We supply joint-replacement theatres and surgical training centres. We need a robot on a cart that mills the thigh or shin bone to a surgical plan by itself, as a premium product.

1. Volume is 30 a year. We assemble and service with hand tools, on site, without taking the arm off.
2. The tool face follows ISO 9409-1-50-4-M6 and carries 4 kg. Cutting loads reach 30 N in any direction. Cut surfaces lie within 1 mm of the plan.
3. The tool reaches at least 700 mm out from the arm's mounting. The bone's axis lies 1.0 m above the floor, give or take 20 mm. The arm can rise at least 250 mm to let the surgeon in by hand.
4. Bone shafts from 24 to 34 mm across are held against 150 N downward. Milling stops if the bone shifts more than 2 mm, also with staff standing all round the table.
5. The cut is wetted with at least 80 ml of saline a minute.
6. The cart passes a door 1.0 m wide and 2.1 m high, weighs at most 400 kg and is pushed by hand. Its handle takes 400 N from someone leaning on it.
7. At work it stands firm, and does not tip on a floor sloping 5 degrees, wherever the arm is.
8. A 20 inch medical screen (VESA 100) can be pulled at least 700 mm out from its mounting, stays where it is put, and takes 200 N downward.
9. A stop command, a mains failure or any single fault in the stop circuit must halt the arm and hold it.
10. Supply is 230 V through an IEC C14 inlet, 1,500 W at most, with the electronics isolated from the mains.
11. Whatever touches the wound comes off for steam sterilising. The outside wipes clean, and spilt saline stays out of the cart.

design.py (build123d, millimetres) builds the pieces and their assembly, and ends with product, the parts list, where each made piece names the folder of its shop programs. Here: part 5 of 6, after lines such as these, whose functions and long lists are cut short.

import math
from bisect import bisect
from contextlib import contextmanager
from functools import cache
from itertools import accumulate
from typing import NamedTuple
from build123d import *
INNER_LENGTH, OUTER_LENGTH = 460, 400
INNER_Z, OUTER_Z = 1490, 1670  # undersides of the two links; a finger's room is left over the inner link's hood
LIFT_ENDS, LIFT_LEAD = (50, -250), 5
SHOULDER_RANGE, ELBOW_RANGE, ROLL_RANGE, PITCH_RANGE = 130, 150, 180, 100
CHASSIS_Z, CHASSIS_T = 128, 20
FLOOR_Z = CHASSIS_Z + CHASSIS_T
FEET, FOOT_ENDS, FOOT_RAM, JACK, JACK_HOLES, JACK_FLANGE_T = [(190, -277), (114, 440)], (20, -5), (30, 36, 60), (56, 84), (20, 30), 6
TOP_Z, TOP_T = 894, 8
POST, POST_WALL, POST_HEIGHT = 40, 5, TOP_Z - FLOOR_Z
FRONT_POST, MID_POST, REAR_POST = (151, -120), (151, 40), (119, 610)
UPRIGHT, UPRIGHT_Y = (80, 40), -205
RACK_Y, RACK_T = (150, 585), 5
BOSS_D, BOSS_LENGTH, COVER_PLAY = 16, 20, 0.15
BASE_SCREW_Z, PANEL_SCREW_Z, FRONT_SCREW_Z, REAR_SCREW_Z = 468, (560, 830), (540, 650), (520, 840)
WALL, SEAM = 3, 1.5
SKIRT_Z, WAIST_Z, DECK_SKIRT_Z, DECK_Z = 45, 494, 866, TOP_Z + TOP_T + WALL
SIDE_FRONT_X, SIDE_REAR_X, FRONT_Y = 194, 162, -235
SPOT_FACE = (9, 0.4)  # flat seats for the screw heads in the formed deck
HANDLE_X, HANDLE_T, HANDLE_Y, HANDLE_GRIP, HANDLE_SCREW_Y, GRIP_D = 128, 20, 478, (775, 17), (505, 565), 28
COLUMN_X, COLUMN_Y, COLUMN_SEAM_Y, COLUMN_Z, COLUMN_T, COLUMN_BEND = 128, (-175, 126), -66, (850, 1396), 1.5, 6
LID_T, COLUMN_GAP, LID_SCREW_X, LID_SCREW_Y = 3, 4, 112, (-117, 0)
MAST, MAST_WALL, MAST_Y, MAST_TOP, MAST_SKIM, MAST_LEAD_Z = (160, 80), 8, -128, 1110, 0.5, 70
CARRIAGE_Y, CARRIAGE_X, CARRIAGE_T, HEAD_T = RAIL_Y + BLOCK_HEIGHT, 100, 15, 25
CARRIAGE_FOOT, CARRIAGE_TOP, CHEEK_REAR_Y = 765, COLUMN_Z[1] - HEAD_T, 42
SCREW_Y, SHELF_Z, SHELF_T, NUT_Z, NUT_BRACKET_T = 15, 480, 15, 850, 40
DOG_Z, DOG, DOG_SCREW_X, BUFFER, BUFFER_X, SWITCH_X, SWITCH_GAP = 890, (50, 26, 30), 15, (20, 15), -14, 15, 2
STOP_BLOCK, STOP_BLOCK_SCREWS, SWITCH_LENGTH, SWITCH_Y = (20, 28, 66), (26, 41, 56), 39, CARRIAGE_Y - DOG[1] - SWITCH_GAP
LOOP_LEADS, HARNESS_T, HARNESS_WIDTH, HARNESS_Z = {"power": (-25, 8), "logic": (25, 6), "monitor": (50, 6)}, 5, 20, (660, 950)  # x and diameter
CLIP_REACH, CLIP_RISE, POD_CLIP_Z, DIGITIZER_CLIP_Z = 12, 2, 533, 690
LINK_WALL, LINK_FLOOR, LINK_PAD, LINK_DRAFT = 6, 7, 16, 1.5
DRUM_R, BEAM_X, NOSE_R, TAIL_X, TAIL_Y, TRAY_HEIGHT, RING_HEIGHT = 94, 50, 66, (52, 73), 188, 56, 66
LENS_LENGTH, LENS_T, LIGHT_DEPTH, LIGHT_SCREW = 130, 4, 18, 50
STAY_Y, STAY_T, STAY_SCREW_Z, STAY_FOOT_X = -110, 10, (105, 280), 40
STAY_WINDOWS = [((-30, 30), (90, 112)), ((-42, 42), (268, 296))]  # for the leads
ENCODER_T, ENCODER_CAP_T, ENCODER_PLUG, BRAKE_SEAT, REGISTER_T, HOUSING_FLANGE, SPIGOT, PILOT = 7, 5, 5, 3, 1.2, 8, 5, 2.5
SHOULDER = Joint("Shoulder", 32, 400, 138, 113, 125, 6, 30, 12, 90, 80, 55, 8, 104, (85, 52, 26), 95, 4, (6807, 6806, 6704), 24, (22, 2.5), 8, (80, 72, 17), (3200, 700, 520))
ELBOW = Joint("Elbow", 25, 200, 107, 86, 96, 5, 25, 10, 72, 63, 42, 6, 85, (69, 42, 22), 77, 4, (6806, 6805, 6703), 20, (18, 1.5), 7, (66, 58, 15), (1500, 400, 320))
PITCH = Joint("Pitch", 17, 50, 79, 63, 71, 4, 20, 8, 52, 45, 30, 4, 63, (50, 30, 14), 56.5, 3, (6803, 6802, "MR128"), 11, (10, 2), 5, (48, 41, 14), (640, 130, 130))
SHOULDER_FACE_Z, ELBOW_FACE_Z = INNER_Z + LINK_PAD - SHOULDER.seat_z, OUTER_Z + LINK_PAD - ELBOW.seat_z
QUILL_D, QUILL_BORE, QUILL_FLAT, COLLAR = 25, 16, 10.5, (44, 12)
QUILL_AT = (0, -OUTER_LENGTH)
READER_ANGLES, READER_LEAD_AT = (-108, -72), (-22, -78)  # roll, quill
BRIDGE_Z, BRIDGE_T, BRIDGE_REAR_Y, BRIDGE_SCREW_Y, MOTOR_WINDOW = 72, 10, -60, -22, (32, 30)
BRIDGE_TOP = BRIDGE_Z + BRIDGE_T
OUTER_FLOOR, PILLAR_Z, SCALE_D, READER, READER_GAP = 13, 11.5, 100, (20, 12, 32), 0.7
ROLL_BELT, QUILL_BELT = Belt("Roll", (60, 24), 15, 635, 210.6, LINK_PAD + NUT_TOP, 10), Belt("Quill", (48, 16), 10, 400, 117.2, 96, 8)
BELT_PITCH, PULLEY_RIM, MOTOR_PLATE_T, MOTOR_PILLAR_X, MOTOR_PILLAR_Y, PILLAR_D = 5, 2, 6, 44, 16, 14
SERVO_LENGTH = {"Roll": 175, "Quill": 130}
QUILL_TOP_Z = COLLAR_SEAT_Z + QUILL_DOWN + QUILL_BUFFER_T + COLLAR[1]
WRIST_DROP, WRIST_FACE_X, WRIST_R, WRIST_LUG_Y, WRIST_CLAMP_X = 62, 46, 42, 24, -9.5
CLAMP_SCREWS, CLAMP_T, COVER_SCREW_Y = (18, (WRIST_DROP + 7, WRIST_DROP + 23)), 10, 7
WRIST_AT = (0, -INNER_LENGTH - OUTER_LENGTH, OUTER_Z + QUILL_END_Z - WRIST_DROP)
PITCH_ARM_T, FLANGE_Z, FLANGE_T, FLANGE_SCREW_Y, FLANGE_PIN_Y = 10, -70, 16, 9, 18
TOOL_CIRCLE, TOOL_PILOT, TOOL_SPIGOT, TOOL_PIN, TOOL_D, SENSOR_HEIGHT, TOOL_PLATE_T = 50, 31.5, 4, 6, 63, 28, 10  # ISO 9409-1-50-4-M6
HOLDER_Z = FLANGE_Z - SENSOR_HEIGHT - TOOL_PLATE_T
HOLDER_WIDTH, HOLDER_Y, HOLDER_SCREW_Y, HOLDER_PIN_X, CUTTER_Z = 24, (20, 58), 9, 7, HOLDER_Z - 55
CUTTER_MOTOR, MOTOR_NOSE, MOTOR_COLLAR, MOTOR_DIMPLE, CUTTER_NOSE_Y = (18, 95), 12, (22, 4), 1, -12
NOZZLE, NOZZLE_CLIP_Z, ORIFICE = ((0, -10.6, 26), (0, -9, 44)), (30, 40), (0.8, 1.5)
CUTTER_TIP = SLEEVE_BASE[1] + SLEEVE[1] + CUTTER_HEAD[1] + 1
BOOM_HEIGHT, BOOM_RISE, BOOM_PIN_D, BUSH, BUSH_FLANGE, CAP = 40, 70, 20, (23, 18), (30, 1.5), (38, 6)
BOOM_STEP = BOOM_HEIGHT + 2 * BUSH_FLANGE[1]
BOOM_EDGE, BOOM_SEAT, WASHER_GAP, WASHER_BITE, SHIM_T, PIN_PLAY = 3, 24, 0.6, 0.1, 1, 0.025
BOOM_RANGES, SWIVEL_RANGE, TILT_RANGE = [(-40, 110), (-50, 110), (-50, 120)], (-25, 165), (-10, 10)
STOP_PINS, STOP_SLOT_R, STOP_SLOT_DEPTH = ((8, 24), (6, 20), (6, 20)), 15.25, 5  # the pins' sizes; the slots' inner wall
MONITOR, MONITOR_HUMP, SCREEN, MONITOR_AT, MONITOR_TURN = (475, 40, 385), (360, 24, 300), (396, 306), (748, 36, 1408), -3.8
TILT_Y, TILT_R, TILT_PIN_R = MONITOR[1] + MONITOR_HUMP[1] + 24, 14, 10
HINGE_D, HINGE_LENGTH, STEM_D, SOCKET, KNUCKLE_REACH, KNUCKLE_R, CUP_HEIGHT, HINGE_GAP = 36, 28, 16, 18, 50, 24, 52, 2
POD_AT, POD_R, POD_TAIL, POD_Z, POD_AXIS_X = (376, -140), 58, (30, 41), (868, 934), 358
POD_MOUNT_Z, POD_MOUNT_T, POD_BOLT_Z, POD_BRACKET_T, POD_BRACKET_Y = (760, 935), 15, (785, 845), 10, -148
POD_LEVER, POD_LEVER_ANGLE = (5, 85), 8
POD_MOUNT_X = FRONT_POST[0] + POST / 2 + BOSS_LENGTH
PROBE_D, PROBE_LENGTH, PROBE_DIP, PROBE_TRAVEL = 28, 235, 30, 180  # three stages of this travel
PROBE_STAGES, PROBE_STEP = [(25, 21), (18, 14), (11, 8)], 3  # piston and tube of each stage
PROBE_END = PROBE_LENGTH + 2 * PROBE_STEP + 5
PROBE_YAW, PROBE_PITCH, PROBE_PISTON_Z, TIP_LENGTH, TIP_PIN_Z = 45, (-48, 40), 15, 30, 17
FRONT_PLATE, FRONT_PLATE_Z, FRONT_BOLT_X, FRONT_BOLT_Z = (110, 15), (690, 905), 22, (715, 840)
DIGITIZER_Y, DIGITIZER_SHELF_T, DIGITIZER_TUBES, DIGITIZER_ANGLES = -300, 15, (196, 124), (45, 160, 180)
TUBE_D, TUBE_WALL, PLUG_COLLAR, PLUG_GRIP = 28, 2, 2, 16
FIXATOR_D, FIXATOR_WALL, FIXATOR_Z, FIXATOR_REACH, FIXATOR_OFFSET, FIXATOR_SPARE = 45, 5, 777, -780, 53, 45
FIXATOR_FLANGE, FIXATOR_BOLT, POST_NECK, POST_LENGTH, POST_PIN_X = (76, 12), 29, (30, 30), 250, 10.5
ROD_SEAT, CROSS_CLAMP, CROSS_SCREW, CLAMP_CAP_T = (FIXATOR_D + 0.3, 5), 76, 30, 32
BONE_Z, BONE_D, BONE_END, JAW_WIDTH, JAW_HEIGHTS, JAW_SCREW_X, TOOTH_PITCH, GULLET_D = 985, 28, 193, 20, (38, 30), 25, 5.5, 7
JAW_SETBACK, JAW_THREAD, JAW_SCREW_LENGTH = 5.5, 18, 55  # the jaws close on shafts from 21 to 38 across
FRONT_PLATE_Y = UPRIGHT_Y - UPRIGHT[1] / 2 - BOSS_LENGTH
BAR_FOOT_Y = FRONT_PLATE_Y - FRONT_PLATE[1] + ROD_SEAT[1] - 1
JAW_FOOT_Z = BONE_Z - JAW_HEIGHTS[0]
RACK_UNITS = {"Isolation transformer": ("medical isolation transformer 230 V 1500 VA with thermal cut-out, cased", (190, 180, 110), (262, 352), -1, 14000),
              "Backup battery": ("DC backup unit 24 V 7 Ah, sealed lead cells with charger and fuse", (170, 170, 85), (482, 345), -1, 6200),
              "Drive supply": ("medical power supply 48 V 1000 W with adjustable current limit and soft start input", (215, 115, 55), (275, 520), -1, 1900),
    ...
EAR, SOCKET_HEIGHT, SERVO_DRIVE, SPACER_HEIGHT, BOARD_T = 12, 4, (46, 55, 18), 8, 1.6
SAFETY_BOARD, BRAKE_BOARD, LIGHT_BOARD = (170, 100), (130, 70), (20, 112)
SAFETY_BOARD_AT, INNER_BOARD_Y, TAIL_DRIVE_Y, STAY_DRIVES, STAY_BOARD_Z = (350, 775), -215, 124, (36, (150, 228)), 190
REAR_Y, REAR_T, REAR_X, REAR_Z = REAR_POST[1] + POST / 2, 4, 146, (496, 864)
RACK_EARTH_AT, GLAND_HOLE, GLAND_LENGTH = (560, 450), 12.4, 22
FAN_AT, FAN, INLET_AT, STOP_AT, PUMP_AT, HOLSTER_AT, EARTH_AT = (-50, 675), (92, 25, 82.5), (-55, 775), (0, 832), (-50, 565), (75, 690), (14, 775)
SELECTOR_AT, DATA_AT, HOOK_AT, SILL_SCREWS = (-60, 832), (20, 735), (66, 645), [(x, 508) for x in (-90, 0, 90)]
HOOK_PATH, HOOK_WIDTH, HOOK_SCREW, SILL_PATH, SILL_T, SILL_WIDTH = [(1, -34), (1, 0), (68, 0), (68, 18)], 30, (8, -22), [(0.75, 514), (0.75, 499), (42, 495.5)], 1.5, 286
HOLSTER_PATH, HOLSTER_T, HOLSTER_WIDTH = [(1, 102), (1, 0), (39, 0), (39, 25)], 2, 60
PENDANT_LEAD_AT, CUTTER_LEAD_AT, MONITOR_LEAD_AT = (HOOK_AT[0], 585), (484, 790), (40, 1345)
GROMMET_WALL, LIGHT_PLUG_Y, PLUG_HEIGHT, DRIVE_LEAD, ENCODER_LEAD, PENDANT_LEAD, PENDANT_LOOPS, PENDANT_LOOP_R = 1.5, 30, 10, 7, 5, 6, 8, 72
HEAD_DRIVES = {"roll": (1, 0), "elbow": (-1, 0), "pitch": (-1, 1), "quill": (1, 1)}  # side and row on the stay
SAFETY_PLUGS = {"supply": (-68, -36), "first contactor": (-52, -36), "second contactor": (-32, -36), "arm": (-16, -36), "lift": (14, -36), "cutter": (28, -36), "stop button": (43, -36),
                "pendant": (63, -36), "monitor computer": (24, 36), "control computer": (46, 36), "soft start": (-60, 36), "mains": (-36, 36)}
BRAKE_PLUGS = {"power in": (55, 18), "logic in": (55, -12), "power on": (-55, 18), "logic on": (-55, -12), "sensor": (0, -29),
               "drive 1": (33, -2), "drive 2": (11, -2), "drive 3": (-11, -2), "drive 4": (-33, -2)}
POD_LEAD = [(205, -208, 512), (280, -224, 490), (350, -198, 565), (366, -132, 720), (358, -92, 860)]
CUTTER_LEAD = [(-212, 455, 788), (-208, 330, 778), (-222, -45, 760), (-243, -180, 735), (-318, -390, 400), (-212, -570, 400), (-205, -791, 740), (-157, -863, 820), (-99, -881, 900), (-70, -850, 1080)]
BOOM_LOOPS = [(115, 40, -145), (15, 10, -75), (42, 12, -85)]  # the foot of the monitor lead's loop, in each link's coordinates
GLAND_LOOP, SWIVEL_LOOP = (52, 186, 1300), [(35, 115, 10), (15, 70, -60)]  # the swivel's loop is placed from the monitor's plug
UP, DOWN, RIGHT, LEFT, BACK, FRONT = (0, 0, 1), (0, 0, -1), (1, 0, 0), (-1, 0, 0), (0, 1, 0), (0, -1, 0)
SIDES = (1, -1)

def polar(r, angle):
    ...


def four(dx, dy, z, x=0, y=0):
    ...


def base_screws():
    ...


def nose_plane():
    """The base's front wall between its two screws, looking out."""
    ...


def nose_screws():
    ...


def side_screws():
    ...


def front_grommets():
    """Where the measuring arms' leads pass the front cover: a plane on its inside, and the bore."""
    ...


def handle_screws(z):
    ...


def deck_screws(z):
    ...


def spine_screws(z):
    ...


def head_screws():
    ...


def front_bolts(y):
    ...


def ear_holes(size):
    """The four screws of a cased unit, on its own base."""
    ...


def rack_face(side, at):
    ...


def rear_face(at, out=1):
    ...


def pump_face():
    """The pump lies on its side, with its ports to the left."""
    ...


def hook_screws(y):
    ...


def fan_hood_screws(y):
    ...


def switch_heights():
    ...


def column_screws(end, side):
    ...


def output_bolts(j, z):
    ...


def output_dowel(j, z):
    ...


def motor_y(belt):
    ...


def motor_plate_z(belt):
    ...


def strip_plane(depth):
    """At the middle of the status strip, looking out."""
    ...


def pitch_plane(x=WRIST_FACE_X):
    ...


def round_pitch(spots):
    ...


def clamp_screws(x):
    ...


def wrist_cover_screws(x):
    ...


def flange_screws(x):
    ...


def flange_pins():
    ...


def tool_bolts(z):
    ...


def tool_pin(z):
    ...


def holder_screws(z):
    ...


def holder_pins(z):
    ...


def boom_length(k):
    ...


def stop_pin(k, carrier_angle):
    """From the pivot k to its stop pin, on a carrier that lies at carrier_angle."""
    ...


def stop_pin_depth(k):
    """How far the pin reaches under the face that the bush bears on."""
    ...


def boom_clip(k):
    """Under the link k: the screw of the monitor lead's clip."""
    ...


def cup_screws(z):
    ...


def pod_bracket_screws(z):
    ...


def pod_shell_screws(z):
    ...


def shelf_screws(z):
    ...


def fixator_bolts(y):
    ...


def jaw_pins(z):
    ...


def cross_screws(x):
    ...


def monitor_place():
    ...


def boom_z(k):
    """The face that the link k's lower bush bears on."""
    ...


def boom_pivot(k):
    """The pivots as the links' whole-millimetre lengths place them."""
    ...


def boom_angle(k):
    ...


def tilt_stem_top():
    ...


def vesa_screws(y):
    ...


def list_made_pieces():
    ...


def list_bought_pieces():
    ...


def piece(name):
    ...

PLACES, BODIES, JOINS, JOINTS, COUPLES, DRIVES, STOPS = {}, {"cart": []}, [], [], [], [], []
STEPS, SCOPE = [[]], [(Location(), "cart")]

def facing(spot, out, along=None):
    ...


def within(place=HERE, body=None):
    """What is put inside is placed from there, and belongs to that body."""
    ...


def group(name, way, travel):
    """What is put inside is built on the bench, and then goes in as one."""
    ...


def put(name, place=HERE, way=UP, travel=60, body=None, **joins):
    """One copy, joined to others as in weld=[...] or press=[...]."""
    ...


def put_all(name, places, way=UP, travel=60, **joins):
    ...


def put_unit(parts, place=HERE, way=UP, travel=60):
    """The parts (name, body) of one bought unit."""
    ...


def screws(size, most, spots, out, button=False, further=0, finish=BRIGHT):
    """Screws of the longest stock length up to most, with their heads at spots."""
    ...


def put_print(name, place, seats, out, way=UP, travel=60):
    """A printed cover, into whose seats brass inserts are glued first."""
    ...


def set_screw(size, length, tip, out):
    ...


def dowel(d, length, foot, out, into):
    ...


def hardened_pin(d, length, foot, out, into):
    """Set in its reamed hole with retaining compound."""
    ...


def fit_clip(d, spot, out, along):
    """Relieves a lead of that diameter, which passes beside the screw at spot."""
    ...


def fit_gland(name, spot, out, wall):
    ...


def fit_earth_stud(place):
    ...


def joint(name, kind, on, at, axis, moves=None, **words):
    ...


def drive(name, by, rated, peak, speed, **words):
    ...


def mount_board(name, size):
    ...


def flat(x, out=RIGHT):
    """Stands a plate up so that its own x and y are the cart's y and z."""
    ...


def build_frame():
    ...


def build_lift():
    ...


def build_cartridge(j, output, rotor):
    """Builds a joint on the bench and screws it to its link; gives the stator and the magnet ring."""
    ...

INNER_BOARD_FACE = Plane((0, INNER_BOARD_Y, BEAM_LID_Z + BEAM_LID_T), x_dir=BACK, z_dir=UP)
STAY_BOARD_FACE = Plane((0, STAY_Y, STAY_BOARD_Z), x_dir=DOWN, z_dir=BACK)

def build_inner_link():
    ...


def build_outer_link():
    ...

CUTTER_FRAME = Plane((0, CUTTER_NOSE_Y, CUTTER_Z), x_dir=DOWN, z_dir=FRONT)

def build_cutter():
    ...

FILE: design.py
def build_wrist():
    with within(Pos(WRIST_AT), "quill"):
        with group("wrist", DOWN, 40):
            body = put("Wrist body")
            with within(pitch_plane().location):
                drive("pitch", build_cartridge(PITCH, "tool", "pitch rotor"), 12, 36, 60, brake=True)
            with within(body="tool"):
                with group("tool carrier", RIGHT, 130):
                    flange = put("Tool flange")
                    dowel(TOOL_PIN, 12, tool_pin(FLANGE_Z + 7)[0], DOWN, flange)
                    for x, y, z in flange_pins():
                        dowel(4, 10, (x - 6, y, z), RIGHT, flange)
                    put("Force sensor", Pos(0, 0, FLANGE_Z), DOWN)
                    screws(6, 20, tool_bolts(FLANGE_Z + FLANGE_T - 7), UP)
                    arm = put("Pitch arm", way=RIGHT)
                    screws(5, 16, flange_screws(WRIST_FACE_X + PITCH_ARM_T - 5.5), RIGHT)
                    dowel(4, 10, round_pitch(output_dowel(PITCH, -6))[0], LEFT, arm)
                screws(4, 12, round_pitch(output_bolts(PITCH, 4 - PITCH_ARM_T)), RIGHT)
        put("Quill clamp", way=LEFT, clamp=["Quill shaft-1"])
        JOINS.append([body, "Quill shaft-1", "clamp"])
        screws(5, 20, clamp_screws(-QUILL_FLAT - CLAMP_T), LEFT)
        put("Wrist cover", way=LEFT, travel=100)
        screws(3, 12, wrist_cover_screws(-QUILL_FLAT - CLAMP_T - 4), LEFT)
        joint("pitch", "hinge", "quill", (WRIST_FACE_X, 0, 0), RIGHT, "tool", range=[-PITCH_RANGE, PITCH_RANGE])
        with within(body="tool"):
            with group("cutter holder", DOWN, 40):
                holder = put("Cutter holder")
                for spot in holder_pins(HOLDER_Z - 6):
                    dowel(4, 10, spot, UP, holder)
                plate = put("Tool plate", Pos(0, 0, HOLDER_Z))
                screws(5, 16, holder_screws(HOLDER_Z + 7), UP)
                dowel(TOOL_PIN, 12, tool_pin(HOLDER_Z + TOOL_PLATE_T - 7)[0], UP, plate)
            screws(6, 20, tool_bolts(HOLDER_Z), DOWN)
            build_cutter()


def fit_bushes(link, x=0):
    return [put("Boom bush", facing((x, 0, z), way), (0, 0, -way[2]), 20, press=[link]) for z, way in ((0, UP), (BOOM_STEP, DOWN))]


def fit_cap(lever=False):
    """On top of a pivot: a wave washer's friction holds the setting, or the lever clamps it through a shim. Gives the washer."""
    washer = put("Shim ring" if lever else "Wave washer", Pos(0, 0, BOOM_STEP - (0 if lever else WASHER_BITE)), travel=10)
    z = BOOM_STEP + (SHIM_T if lever else WASHER_GAP)
    put("Boom cap", Pos(0, 0, z), travel=10)
    if lever:
        put("Clamp lever", Pos(0, 0, z + CAP[1]), travel=25)
    else:
        screws(6, 16, [(0, 0, z + CAP[1])], UP, button=True)
    return washer


def build_boom():
    below, carrier = "Head plate-1", "carriage"
    for k, name in enumerate(("First boom link", "Second boom link", "Third boom link")):
        body = f"boom {k + 1}"
        with within(Pos(boom_pivot(k) + Vector(0, 0, boom_z(k))) * Rot(0, 0, boom_angle(k)), carrier):
            put("Boom pin", travel=BOOM_SEAT + 2)
            screws(8, 20 if k else 16, [(0, 0, 8.5 - BOOM_HEIGHT if k else -LID_T - HEAD_T)], DOWN, further=0 if k else 640)
            pin = hardened_pin(*STOP_PINS[k], stop_pin(k, boom_angle(k)) - Vector(0, 0, stop_pin_depth(k)), UP, below)
            with within(body=body), group(body, UP, 45):
                below = put(name, Pos(0, 0, BUSH_FLANGE[1]))
                bushes = fit_bushes(below)
                last = fit_bushes(below, boom_length(k)) if k == 2 else None
                fit_clip(LOOP_LEADS["monitor"][1], boom_clip(k) + Vector(0, 0, BUSH_FLANGE[1]), DOWN, BACK)
            joint(body, "hinge", carrier, (0, 0, 0), UP, range=BOOM_RANGES[k], holds_by=[fit_cap(lever=k == 2), bushes[1]])
            STOPS.extend({"joint": body, "at": at, "between": [below, pin]} for at in BOOM_RANGES[k])
        carrier = body
    with within(monitor_place(), "swivel"):
        top = tilt_stem_top()
        head = put_unit([("Tilt stem", None), ("Tilt plate", "monitor")], way=DOWN)
        pin = hardened_pin(4, 32, (-16, TILT_Y - TILT_PIN_R, 0), RIGHT, head[0])
        with within(Pos(top)):
            joint("swivel", "hinge", carrier, (0, 0, 0), UP, range=SWIVEL_RANGE, holds_by=[fit_cap(), last[1]])
        joint("tilt", "hinge", "swivel", (0, TILT_Y, 0), RIGHT, "monitor", range=TILT_RANGE, holds_by=head)
        STOPS.extend({"joint": "tilt", "at": at, "between": [head[1], pin]} for at in TILT_RANGE)
        with within(body="monitor"):
            put_unit([("Monitor", None), ("Monitor screen", None)], way=FRONT)
            screws(4, 12, vesa_screws(MONITOR[1] + MONITOR_HUMP[1] + 4), BACK)


def fit_hinge(name, swing, **words):
    """A measuring hinge along z, in the eye or cup that was put last."""
    pair = put_unit([("Hinge case", None), ("Hinge shaft", name)], travel=32)
    set_screw(6, 6, (0, HINGE_D / 2 - 0.02, HINGE_LENGTH / 2), BACK)
    joint(name, "hinge", SCOPE[-1][1], (0, 0, HINGE_LENGTH / 2), UP, range=swing, holds_by=pair, **words)


def socket_screw():
    set_screw(6, 6, (KNUCKLE_REACH - SOCKET / 2, 0, HINGE_LENGTH / 2 + STEM_D / 2 - 0.02), UP)


def fit_hub(side=1):
    put("Arm hub", travel=22)
    set_screw(6, 12, (0, side * (STEM_D / 2 - 0.02), HINGE_LENGTH / 2), (0, side, 0))


def fit_knuckle(name, swing, **words):
    put("Hinge knuckle", way=LEFT, travel=22)
    socket_screw()
    fit_hinge(name, swing, **words)


def on_stem(reach, side):
    """From an axis along z to the knuckle whose socket takes its end at reach; the knuckle's eye looks along side * x."""
    return facing((-side * HINGE_LENGTH / 2, 0, reach + KNUCKLE_REACH - SOCKET), (side, 0, 0), DOWN)


ON_SHAFT = HINGE_LENGTH + HINGE_GAP
IN_CUP = Pos(0, 0, CUP_HEIGHT - HINGE_LENGTH)
IN_SOCKET = facing((KNUCKLE_REACH, 0, HINGE_LENGTH / 2), RIGHT, UP)


def on_hinge(angle):
    """The hub on a knuckle's hinge, bent by angle from straight on."""
    return Pos(0, 0, ON_SHAFT) * Rot(0, 0, 180 + angle)


def fit_tube(name, length):
    """A link of the digitizer, bonded in a jig, in the socket of the hub that was put last."""
    with within(IN_SOCKET), group(name.lower(), UP, 22):
        tube = put(name, Pos(0, 0, PLUG_COLLAR))
        for z, way in ((0, UP), (length - 2 * SOCKET, DOWN)):
            put("Tube plug", facing((0, 0, z), way), -Vector(way), 22, glue=[tube])
    socket_screw()


def digitizer_frames():
    """Places of the five hinges, and of the three hubs."""
    first, second, third = DIGITIZER_ANGLES
    yaw = Pos(0, DIGITIZER_Y, FRONT_PLATE_Z[1] + DIGITIZER_SHELF_T) * IN_CUP
    shoulder = yaw * on_stem(ON_SHAFT + SOCKET, 1)
    upper = shoulder * on_hinge(first)
    elbow = upper * IN_SOCKET * on_stem(DIGITIZER_TUBES[0] - SOCKET, -1)
    lower = elbow * on_hinge(first - second)
    roll = lower * IN_SOCKET * Pos(0, 0, DIGITIZER_TUBES[1] - 2 * SOCKET) * IN_CUP
    wrist = roll * on_stem(ON_SHAFT + SOCKET, -1)
    return (yaw, shoulder, elbow, roll, wrist), (upper, lower, wrist * on_hinge(third - second))


def build_digitizer():
    """Its joints have their whole ranges once it is swung out from between the wrist and the fixator."""
    (yaw, shoulder, elbow, roll, wrist), (upper, lower, hand) = digitizer_frames()
    names = [f"digitizer {n}" for n in ("yaw", "shoulder", "elbow", "roll", "wrist")]
    with within(yaw):
        put("Hinge cup", IN_CUP.inverse())
        screws(4, 25, cup_screws(HINGE_LENGTH - CUP_HEIGHT - DIGITIZER_SHELF_T), DOWN)
        fit_hinge(names[0], [-90, 90])
    with within(shoulder, names[0]):
        fit_knuckle(names[1], [-45, 65], after={names[0]: 60, names[2]: 60})
    with within(upper, names[1]):
        fit_hub()
        fit_tube("Upper digitizer tube", DIGITIZER_TUBES[0])
    with within(elbow, names[1]):
        fit_knuckle(names[2], [-25, 115], after={names[0]: 60})
    with within(lower, names[2]):
        fit_hub()
        fit_tube("Lower digitizer tube", DIGITIZER_TUBES[1])
    with within(roll, names[2]):
        put("Hinge cup", IN_CUP.inverse(), travel=22)
        set_screw(6, 16, (0, STEM_D / 2 - 0.01, SOCKET / 2 + HINGE_LENGTH - CUP_HEIGHT), BACK)
        fit_hinge(names[3], [-170, 170], after={names[0]: 60})
    with within(wrist, names[3]):
        fit_knuckle(names[4], [-90, 90])
    with within(hand, names[4]):
        fit_hub()
        put("Stylus", IN_SOCKET, RIGHT, 22)
        socket_screw()


def bone_monitor_frames(s):
    yaw = facing((s * POD_AXIS_X, POD_BRACKET_Y, POD_MOUNT_Z[1]), DOWN, (s, 0, 0)) * IN_CUP
    pitch = yaw * on_stem(ON_SHAFT + SOCKET, 1)
    return yaw, pitch, pitch * on_hinge(s * (PROBE_DIP - 90))


def build_bone_monitor(s, side):
    out, names = (s, 0, 0), [f"{side.lower()} monitor {n}" for n in ("yaw", "pitch", "sleeve", "inner sleeve", "rod")]
    yaw, pitch, hub = bone_monitor_frames(s)
    put_all("Mount spacer", [facing((s * (POD_MOUNT_X - BOSS_LENGTH), FRONT_POST[1], z), out) for z in POD_BOLT_Z], out, 25)
    put("Pod mount", flat(s * (POD_MOUNT_X + POD_MOUNT_T / 2) - POD_MOUNT_T / 2), out)
    screws(5, 40, [(s * (POD_MOUNT_X + POD_MOUNT_T), FRONT_POST[1], z) for z in POD_BOLT_Z], out)
    top = POD_MOUNT_Z[1] + POD_BRACKET_T
    with within(Pos(0, POD_BRACKET_Y, 0) * Rot(0, 0, 180 * (s < 0))):
        put("Pod bracket", Pos(0, 0, POD_MOUNT_Z[1]))
        rear, front = pod_bracket_screws(top)[::s]
        screws(5, 20, [front], UP, button=True)
        put("Pod lever", Pos(rear) * Rot(0, 0, s * POD_LEVER_ANGLE), travel=25)
        put("Hinge cup", facing((POD_AXIS_X, 0, POD_MOUNT_Z[1]), DOWN, RIGHT), DOWN)
        screws(4, 16, [(POD_AXIS_X + x, y, z) for x, y, z in cup_screws(top)], UP, button=True)
    with within(yaw):
        fit_hinge(names[0], [-PROBE_YAW, PROBE_YAW])
    put_print(f"{side} pod", Pos(0, POD_BRACKET_Y, POD_MOUNT_Z[1]), [(s * x, y, z) for x, y, z in pod_shell_screws(0)], UP, DOWN, 90)
    screws(4, 16, [(s * x, POD_BRACKET_Y, z) for x, _, z in pod_shell_screws(top)], UP, button=True)
    with within(pitch, names[0]):
        fit_knuckle(names[1], sorted(s * a for a in PROBE_PITCH))
    with within(hub, names[1]):
        fit_hub(s)
        probe = put_unit([("Probe body", None), ("Probe sleeve", names[2]), ("Probe inner sleeve", names[3]), ("Probe rod", names[4])], IN_SOCKET, RIGHT, 22)
        socket_screw()
        with within(IN_SOCKET, names[4]):
            put("Probe tip", Pos(0, 0, PROBE_END), travel=12)
            set_screw(3, 4, (2.97, 0, PROBE_END + 4), RIGHT)
            set_screw(4, 5, (2, 0, PROBE_END + TIP_PIN_Z), RIGHT)
            for k in range(len(PROBE_STAGES)):
                joint(names[k + 2], "slide", names[k + 1], (0, 0, PROBE_LENGTH), UP, range=[0, PROBE_TRAVEL], holds_by=probe[k:k + 2])
                STOPS.extend({"joint": names[k + 2], "at": at, "between": probe[k:k + 2]} for at in (0, PROBE_TRAVEL))


def fit_clamp_cap(rod):
    put("Clamp cap", way=RIGHT, clamp=[rod])
    screws(8, 50, cross_screws(1 + CLAMP_CAP_T), RIGHT)


def build_fixator():
    face = FRONT_PLATE_Y - FRONT_PLATE[1]
    put("Front plate", Pos(0, FRONT_PLATE_Y, 0), FRONT)
    screws(6, 25, front_bolts(face), FRONT)
    put("Digitizer shelf", Pos(0, 0, FRONT_PLATE_Z[1]))
    screws(6, 30, shelf_screws(FRONT_PLATE_Z[1] + DIGITIZER_SHELF_T), UP)
    with group("fixator bar", FRONT, 30):  # TIG welded
        bar = put("Fixator bar", facing((0, BAR_FOOT_Y, FIXATOR_Z), FRONT))
        put("Fixator flange", facing((0, face, FIXATOR_Z), FRONT, RIGHT), BACK, 30, weld=[bar])
    screws(8, 25, fixator_bolts(face - FIXATOR_FLANGE[1]), FRONT)
    put("Bar plug", facing((0, FIXATOR_REACH - FIXATOR_SPARE, FIXATOR_Z), FRONT), FRONT, 15, press=[bar])
    # With their caps eased, the cross clamp slides and turns on the bar, and the post in the clamp; they are listed as set
    with within(Pos(-FIXATOR_OFFSET, FIXATOR_REACH, FIXATOR_Z) * Rot(0, 0, 180)):
        clamp = put("Cross clamp", way=RIGHT, clamp=[bar])
        with within(Pos(-FIXATOR_OFFSET, 0, 0) * Rot(90, 0, 180)):
            fit_clamp_cap(bar)
        post = put("Fixator post", Pos(0, 0, JAW_FOOT_Z - FIXATOR_Z) * Rot(0, 0, 90), RIGHT, clamp=[clamp])
        fit_clamp_cap(post)
    with within(Pos(-FIXATOR_OFFSET, FIXATOR_REACH, 0) * Rot(0, 0, 90)):  # the bone lies along the table, with the knee to the right
        for spot in jaw_pins(JAW_FOOT_Z - 6):
            dowel(4, 10, spot, UP, post)
        put("Lower jaw", Pos(0, 0, BONE_Z))
        screws(8, 20, [(0, 0, JAW_FOOT_Z + 8)], UP, further=30)
        put("Test bone", Pos(0, 0, BONE_Z))
        put("Upper jaw", Pos(0, 0, BONE_Z) * Rot(0, 180, 0), clamp=["Test bone-1"])
        put_all("Knob screw", [Pos(s * JAW_SCREW_X, 0, BONE_Z + JAW_HEIGHTS[1]) for s in SIDES], UP, JAW_SCREW_LENGTH + 5)

def build_electrics():
    for name, (_, size, at, side, _) in RACK_UNITS.items():
        with within(rack_face(side, at).location):
            put(name, travel=30)
            screws(4, 6, [(x, y, 2) for x, y, _ in ear_holes(size)], UP)
    fit_earth_stud(facing((-RACK_T / 2, *RACK_EARTH_AT), LEFT, BACK))
    with within(rack_face(1, SAFETY_BOARD_AT).location):
        mount_board("Safety board", SAFETY_BOARD)
    with group("rear panel", BACK, 60):
        put("Rear panel", facing((0, REAR_Y + REAR_T, 0), FRONT, RIGHT))
        put("Fan", rear_face(FAN_AT, -1).location, FRONT)
        screws(4, 12, [rear_face(FAN_AT).from_local_coords(p) for p in four(FAN[2] / 2, FAN[2] / 2, 0)], BACK, button=True)
        fit_gland("Cable gland", rear_face(PENDANT_LEAD_AT).origin, BACK, REAR_T)
        fit_gland("Data socket", rear_face(DATA_AT).origin, BACK, REAR_T)
        for name, at in (("Stop button", STOP_AT), ("Jack switch", SELECTOR_AT)):
            put(name, rear_face(at).location, BACK)
            put(f"{name} nut", rear_face(at, -1).location, FRONT)
        for name, face, x in (("Mains inlet", rear_face(INLET_AT), 35), ("Irrigation pump", pump_face(), 38)):
            with within(face.location):
                put(name)
                screws(4, 8, [(s * x, 0, 3) for s in SIDES], UP, button=True)
        fit_earth_stud(facing(rear_face(EARTH_AT, -1).origin, FRONT, LEFT))
        with within(Pos(rear_face(HOLSTER_AT).origin)):
            holster = put("Pendant holster", way=BACK)
            screws(4, 6, [(s * 15, HOLSTER_T, 90) for s in SIDES], BACK, button=True)
        with within(Pos(rear_face(HOOK_AT).origin)):
            put("Lead hook", way=BACK)
            screws(4, 6, hook_screws(HOLSTER_T), BACK, button=True)
        put("Drip sill", Pos(0, REAR_Y + REAR_T, 0), BACK)
        screws(4, 6, [(x, REAR_Y + REAR_T + SILL_T, z) for x, z in SILL_SCREWS], BACK, button=True)
        with within(Pos(FAN_AT[0], REAR_Y + REAR_T, 0)):
            put("Fan hood", way=BACK)
            screws(4, 6, fan_hood_screws(SILL_T), BACK, button=True)
    screws(5, 10, [(s * REAR_POST[0], REAR_Y + REAR_T, z) for s in SIDES for z in REAR_SCREW_Z], BACK, button=True)
    put("Pendant", Pos(rear_face(HOLSTER_AT).origin + Vector(0, 20.5, HOLSTER_T / 2)), travel=110, rests=[holster])


def fit_deck_and_column():
    put("Front deck", travel=560)
    put("Rear deck", travel=560)
    screws(4, 10, deck_screws(DECK_Z - SPOT_FACE[1]), UP, button=True)
    put_print("Deck spine", Pos(0, 0, DECK_Z), spine_screws(0), DOWN)
    for s in SIDES:
        screws(4, 20, [p for p in spine_screws(TOP_Z) if p[0] * s > 0], DOWN, further=30)
        put("Handle rail", Pos(0, 0, DECK_Z) * flat(s * HANDLE_X - HANDLE_T / 2))
        screws(6, 25, [p for p in handle_screws(TOP_Z) if p[0] * s > 0], DOWN, further=30)
    grip = (HANDLE_GRIP[0], DECK_Z + HANDLE_GRIP[1])
    put("Handle grip", facing((HANDLE_T / 2 - HANDLE_X, *grip), RIGHT))
    with within(body="carriage"):  # for service, each half comes off sideways with the lift at its top
        for name, end in zip(("Front", "Rear"), COLUMN_Y):
            put(f"{name} column cover", travel=660)
            for s in SIDES:
                screws(4, 8, [p for p in column_screws(end, s) if p[2] < CARRIAGE_TOP], (s, 0, 0), button=True)
        fit_gland("Cable gland", (MONITOR_LEAD_AT[0], COLUMN_Y[1], MONITOR_LEAD_AT[1]), BACK, COLUMN_T)
    for s in SIDES:
        screws(8, 35, [(s * (HANDLE_X + HANDLE_T / 2), *grip)], (s, 0, 0))


def fit_cart_covers():
    put("Front cover", way=FRONT, travel=200)
    screws(5, 8, [(0, FRONT_Y, z) for z in FRONT_SCREW_Z], FRONT, button=True)
    for plane, bore in front_grommets():
        put(f"Cover grommet {bore}", plane.location, plane.z_dir, 10)
    for s, side in zip(SIDES, ("Right", "Left")):
        out, normal = (s, 0, 0), nose_plane().z_dir
        put(f"{side} base cover", way=out, travel=400)
        if s > 0:
            put("Right side panel", way=out)
        else:
            with group("left side panel", out, 60):
                put("Left side panel")
                fit_gland("Cutter socket", (-SIDE_REAR_X, *CUTTER_LEAD_AT), LEFT, WALL)
        screws(5, 12, [(s * x, y, z) for x, y, z in base_screws() + side_screws()], out, button=True)
        spots, normal = [Vector(s * x, y, z) for x, y, z in nose_screws()], Vector(s * normal.X, normal.Y, normal.Z)
        put_all("Large washer", [facing(p, normal) for p in spots], normal, 10)
        screws(6, 12, [p + normal * 1.6 for p in spots], normal, button=True, finish="blackened steel")


def fit_head_covers():
    with within(Pos(0, -INNER_LENGTH, OUTER_Z), "outer link"):
        for s, side in zip(SIDES, ("Right", "Left")):
            put(f"{side} head cover", way=(s, 0, 0), travel=100)
            screws(4, 10, [(s * x, y, z) for x, y, z in head_screws()], (s, 0, 0), button=True)


def build_robot():
    list_made_pieces()
    list_bought_pieces()
    build_frame()
    build_lift()
    build_electrics()
    fit_deck_and_column()
    build_inner_link()
    build_outer_link()
    fit_head_covers()
    build_wrist()
    build_boom()
    fit_cart_covers()
    build_fixator()
    build_digitizer()
    build_bone_monitor(1, "Right")
    build_bone_monitor(-1, "Left")


def copies(name):
    return [piece(name).moved(place) for place in PLACES[name]]


CABLES = []


def cable(d, *stretches, finish="black rubber"):
    """Each stretch is a body and its points in the cart's coordinates; a point may be a pair (point, direction)."""
    through = [[body, *([round(v, 2) for v in part] for part in (p if isinstance(p, tuple) and len(p) == 2 else [p]))] for body, *points in stretches for p in points]
    CABLES.append({"d": d, "finish": finish, "through": through})


def socket(name, share, leaves=True):
    """A plug in a rack unit's row of sockets, share of the way from its front end, and the way its lead runs."""
    _, (length, width, height), (y, z), side, _ = RACK_UNITS[name]
    return (side * (RACK_T / 2 + height + SOCKET_HEIGHT), y + (share - 0.5) * (length - 20), z + width / 2 - 12), (side if leaves else -side, 0, 0)


def board_plug(face, at, leaves=True):
    """The top of a plug on the board that stands on its spacers over face."""
    return tuple(face.from_local_coords((*at, SPACER_HEIGHT + BOARD_T + PLUG_HEIGHT))), face.z_dir * (1 if leaves else -1)


def safety_plug(name, leaves=True):
    return board_plug(rack_face(1, SAFETY_BOARD_AT), SAFETY_PLUGS[name], leaves)


def jumper(d, start, end, out):
    """A lead between two plugs on one side of the rack, arched out to x = out."""
    (_, y0, z0), (_, y1, z1) = start[0], end[0]
    cable(d, ("cart", start, ((out, (y0 + y1) / 2, (z0 + z1) / 2), Vector(0, y1 - y0, z1 - z0).normalized()), end))


def crossing(d, start, end, k, out, back):
    """A lead from one side of the rack to the other, by the place k in its window. It runs forward at x = out, and back at x = back."""
    y, z = 172 + 15 * (k % 4), FLOOR_Z + 663 + 22 * (k // 4)
    (_, y0, z0), (_, y1, z1) = start[0], end[0]

    def halfway(x, y_plug, z_plug, sign):
        return (x, (y + y_plug) / 2, (z + z_plug) / 2), Vector(0, y - y_plug, z - z_plug).normalized() * sign
    cable(d, ("cart", start, halfway(out, y0, z0, 1), ((0, y, z), LEFT if out > 0 else RIGHT), halfway(back, y1, z1, -1), end))


def lift_loop(name):
    """A lead hangs in a loop behind the lift screw, from its clip on the frame to its clip on the carriage."""
    # The loop's foot rises and falls by half the lift's travel; it is drawn at one height
    x, d = LOOP_LEADS[name]
    fixed, moving = RACK_Y[0] - HARNESS_T - CLIP_RISE - d / 2, CHEEK_REAR_Y + HARNESS_T + CLIP_RISE + d / 2
    return (("cart", ((x, fixed, HARNESS_Z[0] + 10), DOWN), ((x, fixed, 470), DOWN), ((x, 105, 435), FRONT), ((x, 71, 470), UP)),
            ("carriage", ((x, 71, 790), UP), ((x, moving, HARNESS_Z[1]), UP), ((x, 71, 1180), UP)))


def wire_supplies():
    x, y, z = INLET_AT[0], REAR_Y + REAR_T - 34, INLET_AT[1]
    cable(7, ("cart", ((x - 10, y, z), FRONT), ((x - 10, y - 23, z - 24), DOWN), (-80, 578, 620), (-135, 480, 480), (-146, 385, 440), socket("Isolation transformer", 1, False)))
    cable(3, ("cart", ((x + 20, y, z), FRONT), ((x + 31, y - 11, z), RIGHT), ((x + 42, y + 8, z), BACK), ((EARTH_AT[0] - 15, REAR_Y - 2.6, EARTH_AT[1]), RIGHT)), finish="green plastic")
    cable(3, ("cart", ((x + 10, y, z - 8), FRONT), ((x + 14, y - 13, z - 24), DOWN), (-24, 594, 500), ((-RACK_T / 2 - 2.6, RACK_EARTH_AT[0] + 15, RACK_EARTH_AT[1]), FRONT)), finish="green plastic")
    jumper(6, socket("Isolation transformer", 0.2), socket("Drive supply", 0.3, False), -145)
    jumper(5, socket("Isolation transformer", 0.7), socket("Logic supply", 0.1, False), -138)
    jumper(5, socket("Logic supply", 0.8), socket("Backup battery", 0.8, False), -118)
    jumper(7, socket("Drive supply", 0), socket("Drive contactor", 0, False), -122)
    jumper(7, socket("Drive contactor", 0.5), socket("Second contactor", 1, False), -140)
    jumper(7, socket("Second contactor", 0), socket("Fuse block", 1, False), -108)
    jumper(5, socket("Backup battery", 0.3), socket("Fuse block", 0.87, False), -126)
    jumper(6, socket("Fuse block", 0.42), socket("Lift amplifier", 1, False), -80)
    jumper(6, socket("Fuse block", 0.53), socket("Cutter console", 0.1, False), -104)
    crossing(5, socket("Fuse block", 0), safety_plug("supply", False), 3, -62, 45)
    crossing(5, socket("Fuse block", 0.1), socket("Monitor computer", 0.35, False), 6, -72, 110)
    crossing(5, socket("Fuse block", 0.2), socket("Control computer", 0.3, False), 5, -82, 145)
    cable(5, ("cart", socket("Fuse block", 0.64), (-112, 450, 780), (-124, 520, 640), (-75, 580, 500), ((0, 604, 478), RIGHT), (70, 570, 460), socket("Jack controller", 0.5, False)))
    cable(3, ("cart", socket("Fuse block", 0.75), (-96, 470, 770), (-92, 570, 690), (-84, 600, 612), ((FAN_AT[0] - 20, REAR_Y - FAN[1] / 2, FAN_AT[1] - FAN[0] / 2), UP)))


def wire_stop_circuit():
    crossing(5, safety_plug("first contactor"), socket("Drive contactor", 1, False), 0, 56, -112)
    crossing(5, safety_plug("second contactor"), socket("Second contactor", 0.5, False), 4, 66, -128)
    crossing(3, safety_plug("soft start"), socket("Drive supply", 0.5, False), 7, 38, -100)
    crossing(5, safety_plug("mains"), socket("Isolation transformer", 0, False), 8, 54, -160)
    crossing(5, safety_plug("lift"), socket("Lift amplifier", 0.6, False), 1, 78, -72)
    crossing(3, safety_plug("cutter"), socket("Cutter console", 0.3, False), 2, 88, -116)
    jumper(5, safety_plug("monitor computer"), socket("Monitor computer", 0.6, False), 116)
    jumper(5, safety_plug("control computer"), socket("Control computer", 0.75, False), 142)
    jumper(5, socket("Monitor computer", 0.9), socket("Control computer", 0.9, False), 122)
    cable(5, ("cart", safety_plug("stop button"), (62, 460, 780), (42, 585, 826), ((STOP_AT[0] + 11, REAR_Y - 24, STOP_AT[1]), LEFT)))
    # The pendant's lead hangs in loops on its hook, and reaches round the cart to the far side of the table
    (x, z), face, r = PENDANT_LEAD_AT, REAR_Y + REAR_T, PENDANT_LOOP_R
    middle, pitch = HOOK_AT[1] + PENDANT_LEAD - r, PENDANT_LEAD + 0.5
    loops = [((x + r * math.sin(a), face + 9 + pitch * (PENDANT_LOOPS - k / 4), middle - r * math.cos(a)), (round(math.cos(a)), 0, round(math.sin(a))))
             for k in range(4 * PENDANT_LOOPS + 2) for a in [k * math.pi / 2]]
    cable(PENDANT_LEAD, ("cart", safety_plug("pendant"), (100, 480, 710), (80, 570, 600), ((x, REAR_Y - 6, z), BACK), ((x, face + GLAND_LENGTH, z), BACK), ((x - 32, face + 61, middle - 32), DOWN),
                         *loops, ((x + 36, face + 16, HOLSTER_AT[1] - 29), LEFT), ((HOLSTER_AT[0], face + 20.5, HOLSTER_AT[1] + 1), UP)))


def wire_jacks():
    cable(4, ("cart", socket("Jack controller", 1), (78, 572, 520), (40, 592, 770), ((-10, 594, 808), LEFT), ((SELECTOR_AT[0], REAR_Y - 24, SELECTOR_AT[1] - 11), UP)))
    for s in SIDES:
        for k, (x, y) in enumerate(FEET):
            start = [socket("Jack controller", 0.16 * k + 0.68 * (s < 0)), (80, 535 + 25 * (s < 0), 400 - 30 * k)] + [((0, 602, 235 - 20 * k), LEFT), (-95, 540, 220 - 15 * k)] * (s < 0)
            along = [(s * 143, 400, 215), (s * 143, 140, 225), (s * 120, 85, 268), (s * 108, 20, 240), (s * 112, -150, 185), (s * 165, -250, 180)] * (y < 0)
            cable(4, ("cart", *start, *along, ((s * x, y, FLOOR_Z + 5), DOWN), ((s * x, y, CHASSIS_Z), DOWN)))


def wire_cart():
    cable(5, ("cart", socket("Control computer", 1), (118, 495, 480), (60, 520, 640), (30, 580, 722), ((DATA_AT[0], REAR_Y - 4, DATA_AT[1]), BACK)))
    cable(3, ("cart", socket("Cutter console", 0.9), (-102, 545, 690), (-100, 560, 600), (-62, 604, 570), ((PUMP_AT[0], REAR_Y + REAR_T, PUMP_AT[1]), BACK)))
    cable(8, ("cart", socket("Lift amplifier", 0), (-128, 230, 640), (-125, 130, 440), (-55, 105, 285), ((0, SCREW_Y + 44, SHELF_Z - 212), FRONT)))
    upper, lower = ((SWITCH_X, SWITCH_Y - SWITCH_LENGTH, z) for z in switch_heights())
    cable(4, ("cart", (upper, FRONT), ((18, -140, upper[2] - 24), DOWN), ((24, -140, lower[2] + 24), DOWN), (lower, BACK)))
    cable(4, ("cart", (lower, FRONT), ((12, -140, lower[2] - 24), DOWN), (0, -125, 270), ((0, MAST_Y + MAST[1] / 2, FLOOR_Z + MAST_LEAD_Z), BACK), (-60, -20, 235), (-105, 100, 300), (-140, 150, 470),
              (-135, 250, 650), socket("Lift amplifier", 0.3, False)))


INNER_FRAME, HEAD_FRAME = Pos(0, 0, INNER_Z), Pos(0, -INNER_LENGTH, OUTER_Z)


def inner(x, y, z):
    return x, y, z + INNER_Z


def head(x, y, z):
    return x, y - INNER_LENGTH, z + OUTER_Z


def wrist(*p):
    return Vector(WRIST_AT) + Vector(*p)


def inner_plug(name, leaves=True):
    return board_plug(Plane(INNER_FRAME * INNER_BOARD_FACE.location), BRAKE_PLUGS[name], leaves)


def stay_plug(name, leaves=True):
    return board_plug(Plane(HEAD_FRAME * STAY_BOARD_FACE.location), BRAKE_PLUGS[name], leaves)


def drive_plug(axis, outer, dz, leaves=True):
    """On an axis's drive in the head: the inner socket takes supply and bus, the outer one motor, brake and encoders."""
    side, row = HEAD_DRIVES[axis]
    return head(side * (STAY_DRIVES[0] + (16 if outer else -16)), STAY_Y - STAY_T - SERVO_DRIVE[2], STAY_DRIVES[1][row] + dz), FRONT if leaves else BACK


def wire_trunk():
    """Power and logic go from the rack through the lift's loop and both hollow joints, by way of each brake board."""
    shoulder_top, elbow_top, elbow = SHOULDER_FACE_Z + SHOULDER.top_z, ELBOW_FACE_Z + ELBOW.top_z, -INNER_LENGTH
    starts = (("power", -3.2, [socket("Fuse block", 0.31), (-100, 345, 800), (-100, 200, 765), (-50, 140, 735)]), ("logic", 4.2, [safety_plug("arm"), (100, 280, 735), (55, 160, 740)]))
    for loop, x, start in starts:
        (cart, carriage), d = lift_loop(loop), LOOP_LEADS[loop][1]
        cable(d, ("cart", *start, *cart[1:]), (*carriage, ((x, 0, CARRIAGE_TOP), UP), ((x, 0, SHOULDER_FACE_Z), UP), ((x, 0, shoulder_top), UP)),
              ("inner link", ((x, -26, shoulder_top + 26), FRONT), ((2.4 * x, -128, shoulder_top + 22), FRONT), inner_plug(f"{loop} in", False)))
        cable(d, ("inner link", inner_plug(f"{loop} on"), (inner(3.5 * x, -295, 106), FRONT), (inner(2.5 * x, -320, 80), DOWN), (inner(2 * x, -320, 55), DOWN), (inner(x, -358, 18), FRONT),
                  (inner(x, -412, 18), FRONT), (inner(x, elbow, RING_HEIGHT + 2), UP), ((x, elbow, ELBOW_FACE_Z), UP), ((x, elbow, elbow_top), UP)),
              ("outer link", ((x, elbow - 28, elbow_top + 28), FRONT), stay_plug(f"{loop} in", False)))


def wire_shoulder():
    j, tail = SHOULDER, LINK_FLOOR + SERVO_DRIVE[2]
    top, stator, encoder = (SHOULDER_FACE_Z - INNER_Z + z for z in (j.top_z, j.lid_z - 3, j.encoder_z + ENCODER_T / 2))
    cable(DRIVE_LEAD, ("inner link", inner_plug("drive 1"), (inner(0, -156, 106), BACK), inner(-4, -120, 100), inner(-24, -82, 88), inner(-46, -46, 80), inner(-63, 0, 80), inner(-44, 48, 80),
                       inner(-18, 86, 66), (inner(-12, TAIL_DRIVE_Y - 16, tail), DOWN)))
    cable(j.lead, ("inner link", (inner(12, TAIL_DRIVE_Y + 16, tail), UP), inner(24, 95, 120), (inner(j.lead_x, 26, top + 25), FRONT), *((inner(j.lead_x, 0, z), DOWN) for z in (top, stator))))
    cable(ENCODER_LEAD, ("inner link", (inner(-12, TAIL_DRIVE_Y + 16, tail), UP), inner(-18, 115, 92), inner(-42, 60, encoder), (inner(-63, 18, encoder), FRONT),
                         (inner(-j.brake[0] / 2 - ENCODER_PLUG, 0, encoder), RIGHT)))


def wire_head():
    low, high = (sum(window[1]) / 2 for window in STAY_WINDOWS)
    for k, (axis, (s, row)) in enumerate(HEAD_DRIVES.items()):
        z, bow = (high, 253) if row else (low, 130)
        rear = head((-2, -34, -12, 12)[k], -62 + 10 * (k in (1, 2)), bow)
        cable(DRIVE_LEAD, ("outer link", stay_plug(f"drive {k + 1}"), (rear, UP if row else DOWN), (head(s * 12, STAY_Y + 12, z), FRONT), (head(s * 14, STAY_Y - STAY_T - 12, z), FRONT),
                           (head(s * 28, -164, bow), DOWN if row else UP), drive_plug(axis, False, -6 if row else 6, False)))
    j = ELBOW
    top, stator, encoder = (ELBOW_FACE_Z - OUTER_Z + z for z in (j.top_z, j.lid_z - 3, j.encoder_z + ENCODER_T / 2))
    cable(j.lead, ("outer link", drive_plug("elbow", True, 12), (head(-62, -190, 215), UP), (head(-34, STAY_Y - STAY_T - 8, high), BACK), (head(-34, STAY_Y + 8, high), BACK), head(-10, -30, 255),
                   *((head(j.lead_x, 0, z), DOWN) for z in (top, stator))))
    cable(ENCODER_LEAD, ("outer link", drive_plug("elbow", True, -12), (head(-46, -158, 120), DOWN), (head(-23, STAY_Y - STAY_T - 4, low), BACK), (head(-23, STAY_Y + 4, low), BACK),
                         (head(-57, -20, encoder), BACK), (head(-j.brake[0] / 2 - ENCODER_PLUG, 0, encoder), RIGHT)))
    for belt in (ROLL_BELT, QUILL_BELT):
        y, z = motor_y(belt), motor_plate_z(belt) + MOTOR_PLATE_T + SERVO_LENGTH[belt.name] - 39
        cable(DRIVE_LEAD, ("outer link", drive_plug(belt.name.lower(), True, 12), (head(58, y + 22, z - 14 * (belt is ROLL_BELT)), (0, -1, belt is ROLL_BELT)), (head(30, y, z), LEFT)))
    roll, quill = (Vector(*polar(SCALE_D / 2 + READER_GAP + READER[1], angle)) + Vector(QUILL_AT) for angle in READER_ANGLES)
    hole = Vector(READER_LEAD_AT) + Vector(QUILL_AT)
    cable(3, ("outer link", (head(roll.X, roll.Y, BRIDGE_Z - READER[2] / 2), FRONT), *((head(hole.X, hole.Y, z), UP) for z in (BRIDGE_Z, BRIDGE_TOP)), head(15, -482, 125), head(58, -440, 135), head(60, -350, 138),
              head(62, -240, 140), drive_plug("roll", True, -12, False)))
    cable(3, ("outer link", (head(quill.X, quill.Y, BRIDGE_TOP + READER[2] / 2), FRONT), head(42, -478, 108), head(62, -440, 150), head(64, -350, 170), head(64, -240, 190), drive_plug("quill", True, -12, False)))
    light = strip_plane(LIGHT_DEPTH - BOARD_T - 3).from_local_coords((-10, LIGHT_PLUG_Y, 0))
    cable(2.5, ("outer link", (head(*light), LEFT), head(-28, -495, 205), head(-52, -420, 220), head(-48, -250, 215), drive_plug("pitch", True, -16, False)))


def wire_wrist():
    """Three leads arch over the quill and go down through it; the force sensor's goes on through the pitch joint."""
    j, high = PITCH, sum(STAY_WINDOWS[1][1]) / 2
    top, stator, encoder = (WRIST_FACE_X - z for z in (j.top_z, j.lid_z - 3, j.encoder_z + ENCODER_T / 2))

    def down_the_quill(d, x, y, start, *tail):
        cable(d, ("outer link", *start, (head(3 * y, -300, 410 + x), FRONT)), ("quill", (head(x, y - OUTER_LENGTH, QUILL_TOP_Z), DOWN), (wrist(x, y, WRIST_DROP), DOWN)), *tail)
    down_the_quill(j.lead, -3, 2.8, [drive_plug("pitch", True, 0), head(-36, -205, 310)],
                   ("quill", (wrist(-20, 7, 45), LEFT), wrist(-52, 15, 37), (wrist(top - 15.5, j.lead_x, 16), DOWN), *((wrist(x, j.lead_x, 0), RIGHT) for x in (top, stator))))
    down_the_quill(ENCODER_LEAD, -3, -2.8, [drive_plug("pitch", True, 16), head(-46, -195, 325)],
                   ("quill", (wrist(-20, -9, 45), (-1, -0.6, 0)), (wrist(encoder, -j.brake[0] / 2 - 3, 5), DOWN)))
    down_the_quill(3, 3.5, 0, [stay_plug("sensor"), (head(34, -72, 240), UP), (head(30, STAY_Y + 4, high), FRONT), (head(30, STAY_Y - STAY_T - 4, high), FRONT), head(14, -200, 345)],
                   ("quill", (wrist(-14, 0, 40), LEFT), wrist(-50, 0, 31), (wrist(top - 11, 0, 11), DOWN)),
                   ("tool", (wrist(top, 0, 0), RIGHT), (wrist(WRIST_FACE_X + PITCH_ARM_T, 0, 0), RIGHT), (wrist(68, 0, -14), DOWN), (wrist(66, 0, -62), DOWN), (wrist(TOOL_D / 2 + 8, 0, FLANGE_Z - 9), LEFT)))


def wire_cutter():
    rear = wrist(0, CUTTER_NOSE_Y + CUTTER_MOTOR[1], CUTTER_Z)
    cable(5, ("cart", socket("Cutter console", 0.55), (-112, CUTTER_LEAD_AT[0], 760), ((8 - SIDE_REAR_X, *CUTTER_LEAD_AT), LEFT)))
    cable(5, ("cart", ((-SIDE_REAR_X - GLAND_LENGTH, *CUTTER_LEAD_AT), LEFT), *CUTTER_LEAD), ("tool", (rear + Vector(-8, 38, -45), UP), (rear, FRONT)))
    # A clear tube takes saline from the pump to the nozzle; its bag hangs on a drip stand of its own
    outlet, nozzle = pump_face().from_local_coords((16, -44, 34)), CUTTER_FRAME.from_local_coords(NOZZLE[0])
    cable(4, ("cart", (outlet, LEFT), (-155, 670, 595), (-200, 620, 690), *((x - 5, y, z) for x, y, z in CUTTER_LEAD)),
          ("tool", (rear + Vector(-14, 38, -45), UP), (rear + Vector(-17, 0, 0), FRONT), (rear + Vector(-17, -75, 0), FRONT), (wrist(nozzle), FRONT)), finish="clear")


def wire_monitor():
    """The lead is clipped under each link of the boom, with a loop of slack at each joint."""
    (cart, carriage), d = lift_loop("monitor"), LOOP_LEADS["monitor"][1]

    def under(k):
        link = Plane(Pos(boom_pivot(k) + Vector(0, 0, boom_z(k) + BUSH_FLANGE[1])) * Rot(0, 0, boom_angle(k)))
        eye = boom_clip(k) + Vector(0, CLIP_REACH, -CLIP_RISE - d / 2)
        return f"boom {k + 1}", *((link.from_local_coords(p), link.x_dir) for p in (BOOM_LOOPS[k], eye - Vector(5, 0), eye + Vector(5, 0)))
    plug = (monitor_place() * Pos(-110, MONITOR[1] + MONITOR_HUMP[1], 40)).position
    cable(d, ("cart", socket("Control computer", 0.15), (142, 190, 580), (95, 140, 725), *cart[1:]),
          (*carriage, *(((MONITOR_LEAD_AT[0], COLUMN_Y[1] + y, MONITOR_LEAD_AT[1]), BACK) for y in (-9, GLAND_LENGTH)), (GLAND_LOOP, DOWN)),
          under(0), under(1), (*under(2), (plug + SWIVEL_LOOP[0], DOWN)), ("monitor", (plug + SWIVEL_LOOP[1], FRONT), (plug, FRONT)))


def wire_measuring_arms():
    for k, ((plane, _), s) in enumerate(zip(front_grommets(), SIDES)):
        inside = [plane.offset(-25).origin, (s * 108, -118, 540), ((s * (MID_POST[0] - POST / 2 - CLIP_RISE - 4), MID_POST[1], POD_CLIP_Z + CLIP_REACH), FRONT), (s * 112, 100, 545)]
        inside += [(-95, 128, 330), (0, 135, 272), (100, 128, 330)] * (s < 0)  # under the lift's loop
        cable(8, ("cart", socket("Monitor computer", 0.1 * k), (125 + 10 * k, 190 + 10 * k, 600), *inside[::-1], (plane.origin, plane.z_dir), *((s * x, y, z) for x, y, z in POD_LEAD),
                  ((s * POD_AXIS_X, POD_BRACKET_Y + KNUCKLE_R, POD_MOUNT_Z[1] - CUP_HEIGHT / 2), FRONT)))
    for s, side in zip(SIDES, ("right", "left")):  # from the probe to its two hinges
        yaw, _, hub = map(Plane, bone_monitor_frames(s))
        back, at = hub.from_local_coords((0, 0, -ON_SHAFT)), hub.from_local_coords
        cable(2.5, (f"{side} monitor pitch", (at((65, 0, 0)), -hub.z_dir), at((52, 0, -36))), (f"{side} monitor yaw", at((18, 0, -46)), (back, hub.z_dir)), finish="grey plastic")
        cable(2.5, (f"{side} monitor yaw", (back, -hub.z_dir), yaw.from_local_coords((-31, 0, 60))), ("cart", (yaw.from_local_coords((-16.5, 0, HINGE_LENGTH)), -yaw.z_dir)), finish="grey plastic")
    plane, (hinges, _) = front_grommets()[2][0], digitizer_frames()
    cable(4, ("cart", socket("Monitor computer", 0.2), (135, 180, 600), (108, 90, 570), (108, -100, 570), (62, -205, 600),
              ((UPRIGHT[0] / 2 + CLIP_RISE + 2, UPRIGHT_Y - CLIP_REACH, DIGITIZER_CLIP_Z), UP), (62, -200, 770), (plane.origin, plane.z_dir), (62, -275, 820),
              ((0, DIGITIZER_Y, FRONT_PLATE_Z[1]), UP), (hinges[0].position, UP)))
    bodies = ["cart", *(f"digitizer {n}" for n in ("yaw", "shoulder", "elbow", "roll"))]
    plugs = [Plane(hinge * (Pos(16 if k else -16, 0, HINGE_LENGTH) if k in (0, 3) else Rot(180, 0, 0))) for k, hinge in enumerate(hinges)]
    for k, bows in enumerate([[(-22, 0, 5)], [(0, 45, 25)], [(50, -10, 65), (0, -55, 20), (-50, -44, -45), (-46, -60, -96)], [(-25, -25, -10)]]):  # from hinge to hinge
        a, b = plugs[k:k + 2]
        cable(2.5, (bodies[k], (a.origin, a.z_dir)), (bodies[k + 1], *((a.origin + b.origin) / 2 + Vector(*bow) for bow in bows), (b.origin, -b.z_dir)), finish="grey plastic")


def wire_robot():
    wire_supplies()
    wire_stop_circuit()
    wire_jacks()
    wire_cart()
    wire_trunk()
    wire_shoulder()
    wire_head()
    wire_wrist()
    wire_cutter()
    wire_monitor()
    wire_measuring_arms()


def nozzle_point(share):
    inlet, jet = (Vector(WRIST_AT) + CUTTER_FRAME.from_local_coords(p) for p in NOZZLE)
    return [round(v, 2) for v in inlet + (jet - inlet) * share]


def cutting(x, y, z, pitch=0, heading=-90):
    """Joint values that put the cutter's tip at (x, y, z), dipped by pitch and turned to heading, with the lift at its foot."""
    tip = (Rot(0, 0, heading) * Rot(pitch, 0, 0) * Pos(CUTTER_FRAME.from_local_coords((0, 0, CUTTER_TIP)))).position
    x, y, z = Vector(x, y, z) - tip
    reach = math.hypot(x, y)
    elbow = math.acos((reach ** 2 - INNER_LENGTH ** 2 - OUTER_LENGTH ** 2) / (2 * INNER_LENGTH * OUTER_LENGTH))
    shoulder = math.atan2(x, -y) + math.asin(OUTER_LENGTH * math.sin(elbow) / reach)
    shoulder, elbow = round(math.degrees(shoulder), 2), -round(math.degrees(elbow), 2)
    return {"lift": LIFT_ENDS[1], "shoulder": shoulder, "elbow": elbow, "quill": round(z - WRIST_AT[2] - LIFT_ENDS[1], 2), "roll": round(heading - shoulder - elbow, 2), "pitch": pitch}


def show():
    x, y, z = BONE_END - FIXATOR_OFFSET + 1, FIXATOR_REACH, BONE_Z
    path = [(cutting(x + 25, y, z + 75), 1.4), (cutting(x, y + 22, z + 18), 0.6), (cutting(x, y - 22, z + 6), 0.5), (cutting(x, y + 22, z - 6), 0.5), (cutting(x, y - 22, z - 24), 0.5),
            (cutting(x + 25, y, z + 75), 0.5), (cutting(x - 25, y + 22, z + 60, 70), 0.7), (cutting(x - 25, y + 22, z + 26, 70), 0.3), (cutting(x - 25, y - 22, z + 26, 70), 0.5),
            (cutting(x - 25, y - 22, z + 90, 70), 0.3)]
    moves = [{"move": {**pose, "cutter": 1800 * k}, "seconds": seconds} for k, (pose, seconds) in enumerate(path)]
    return [*moves, {"move": dict.fromkeys(path[0][0], 0), "seconds": 1.4}]


if __name__ == "__main__":
    build_robot()
    wire_robot()
    assembly = Compound(children=[
        *copies("Chassis plate"),  # Chassis plate
        *copies("Mast"),  # Mast
        *copies("Front post"),  # Front post
        *copies("Middle post"),  # Middle post
        *copies("Rear post"),  # Rear post
        *copies("Cover boss"),  # Cover boss
        *copies("Nose bracket"),  # Nose bracket
        *copies("Front upright"),  # Front upright
        *copies("Short boss"),  # Short boss
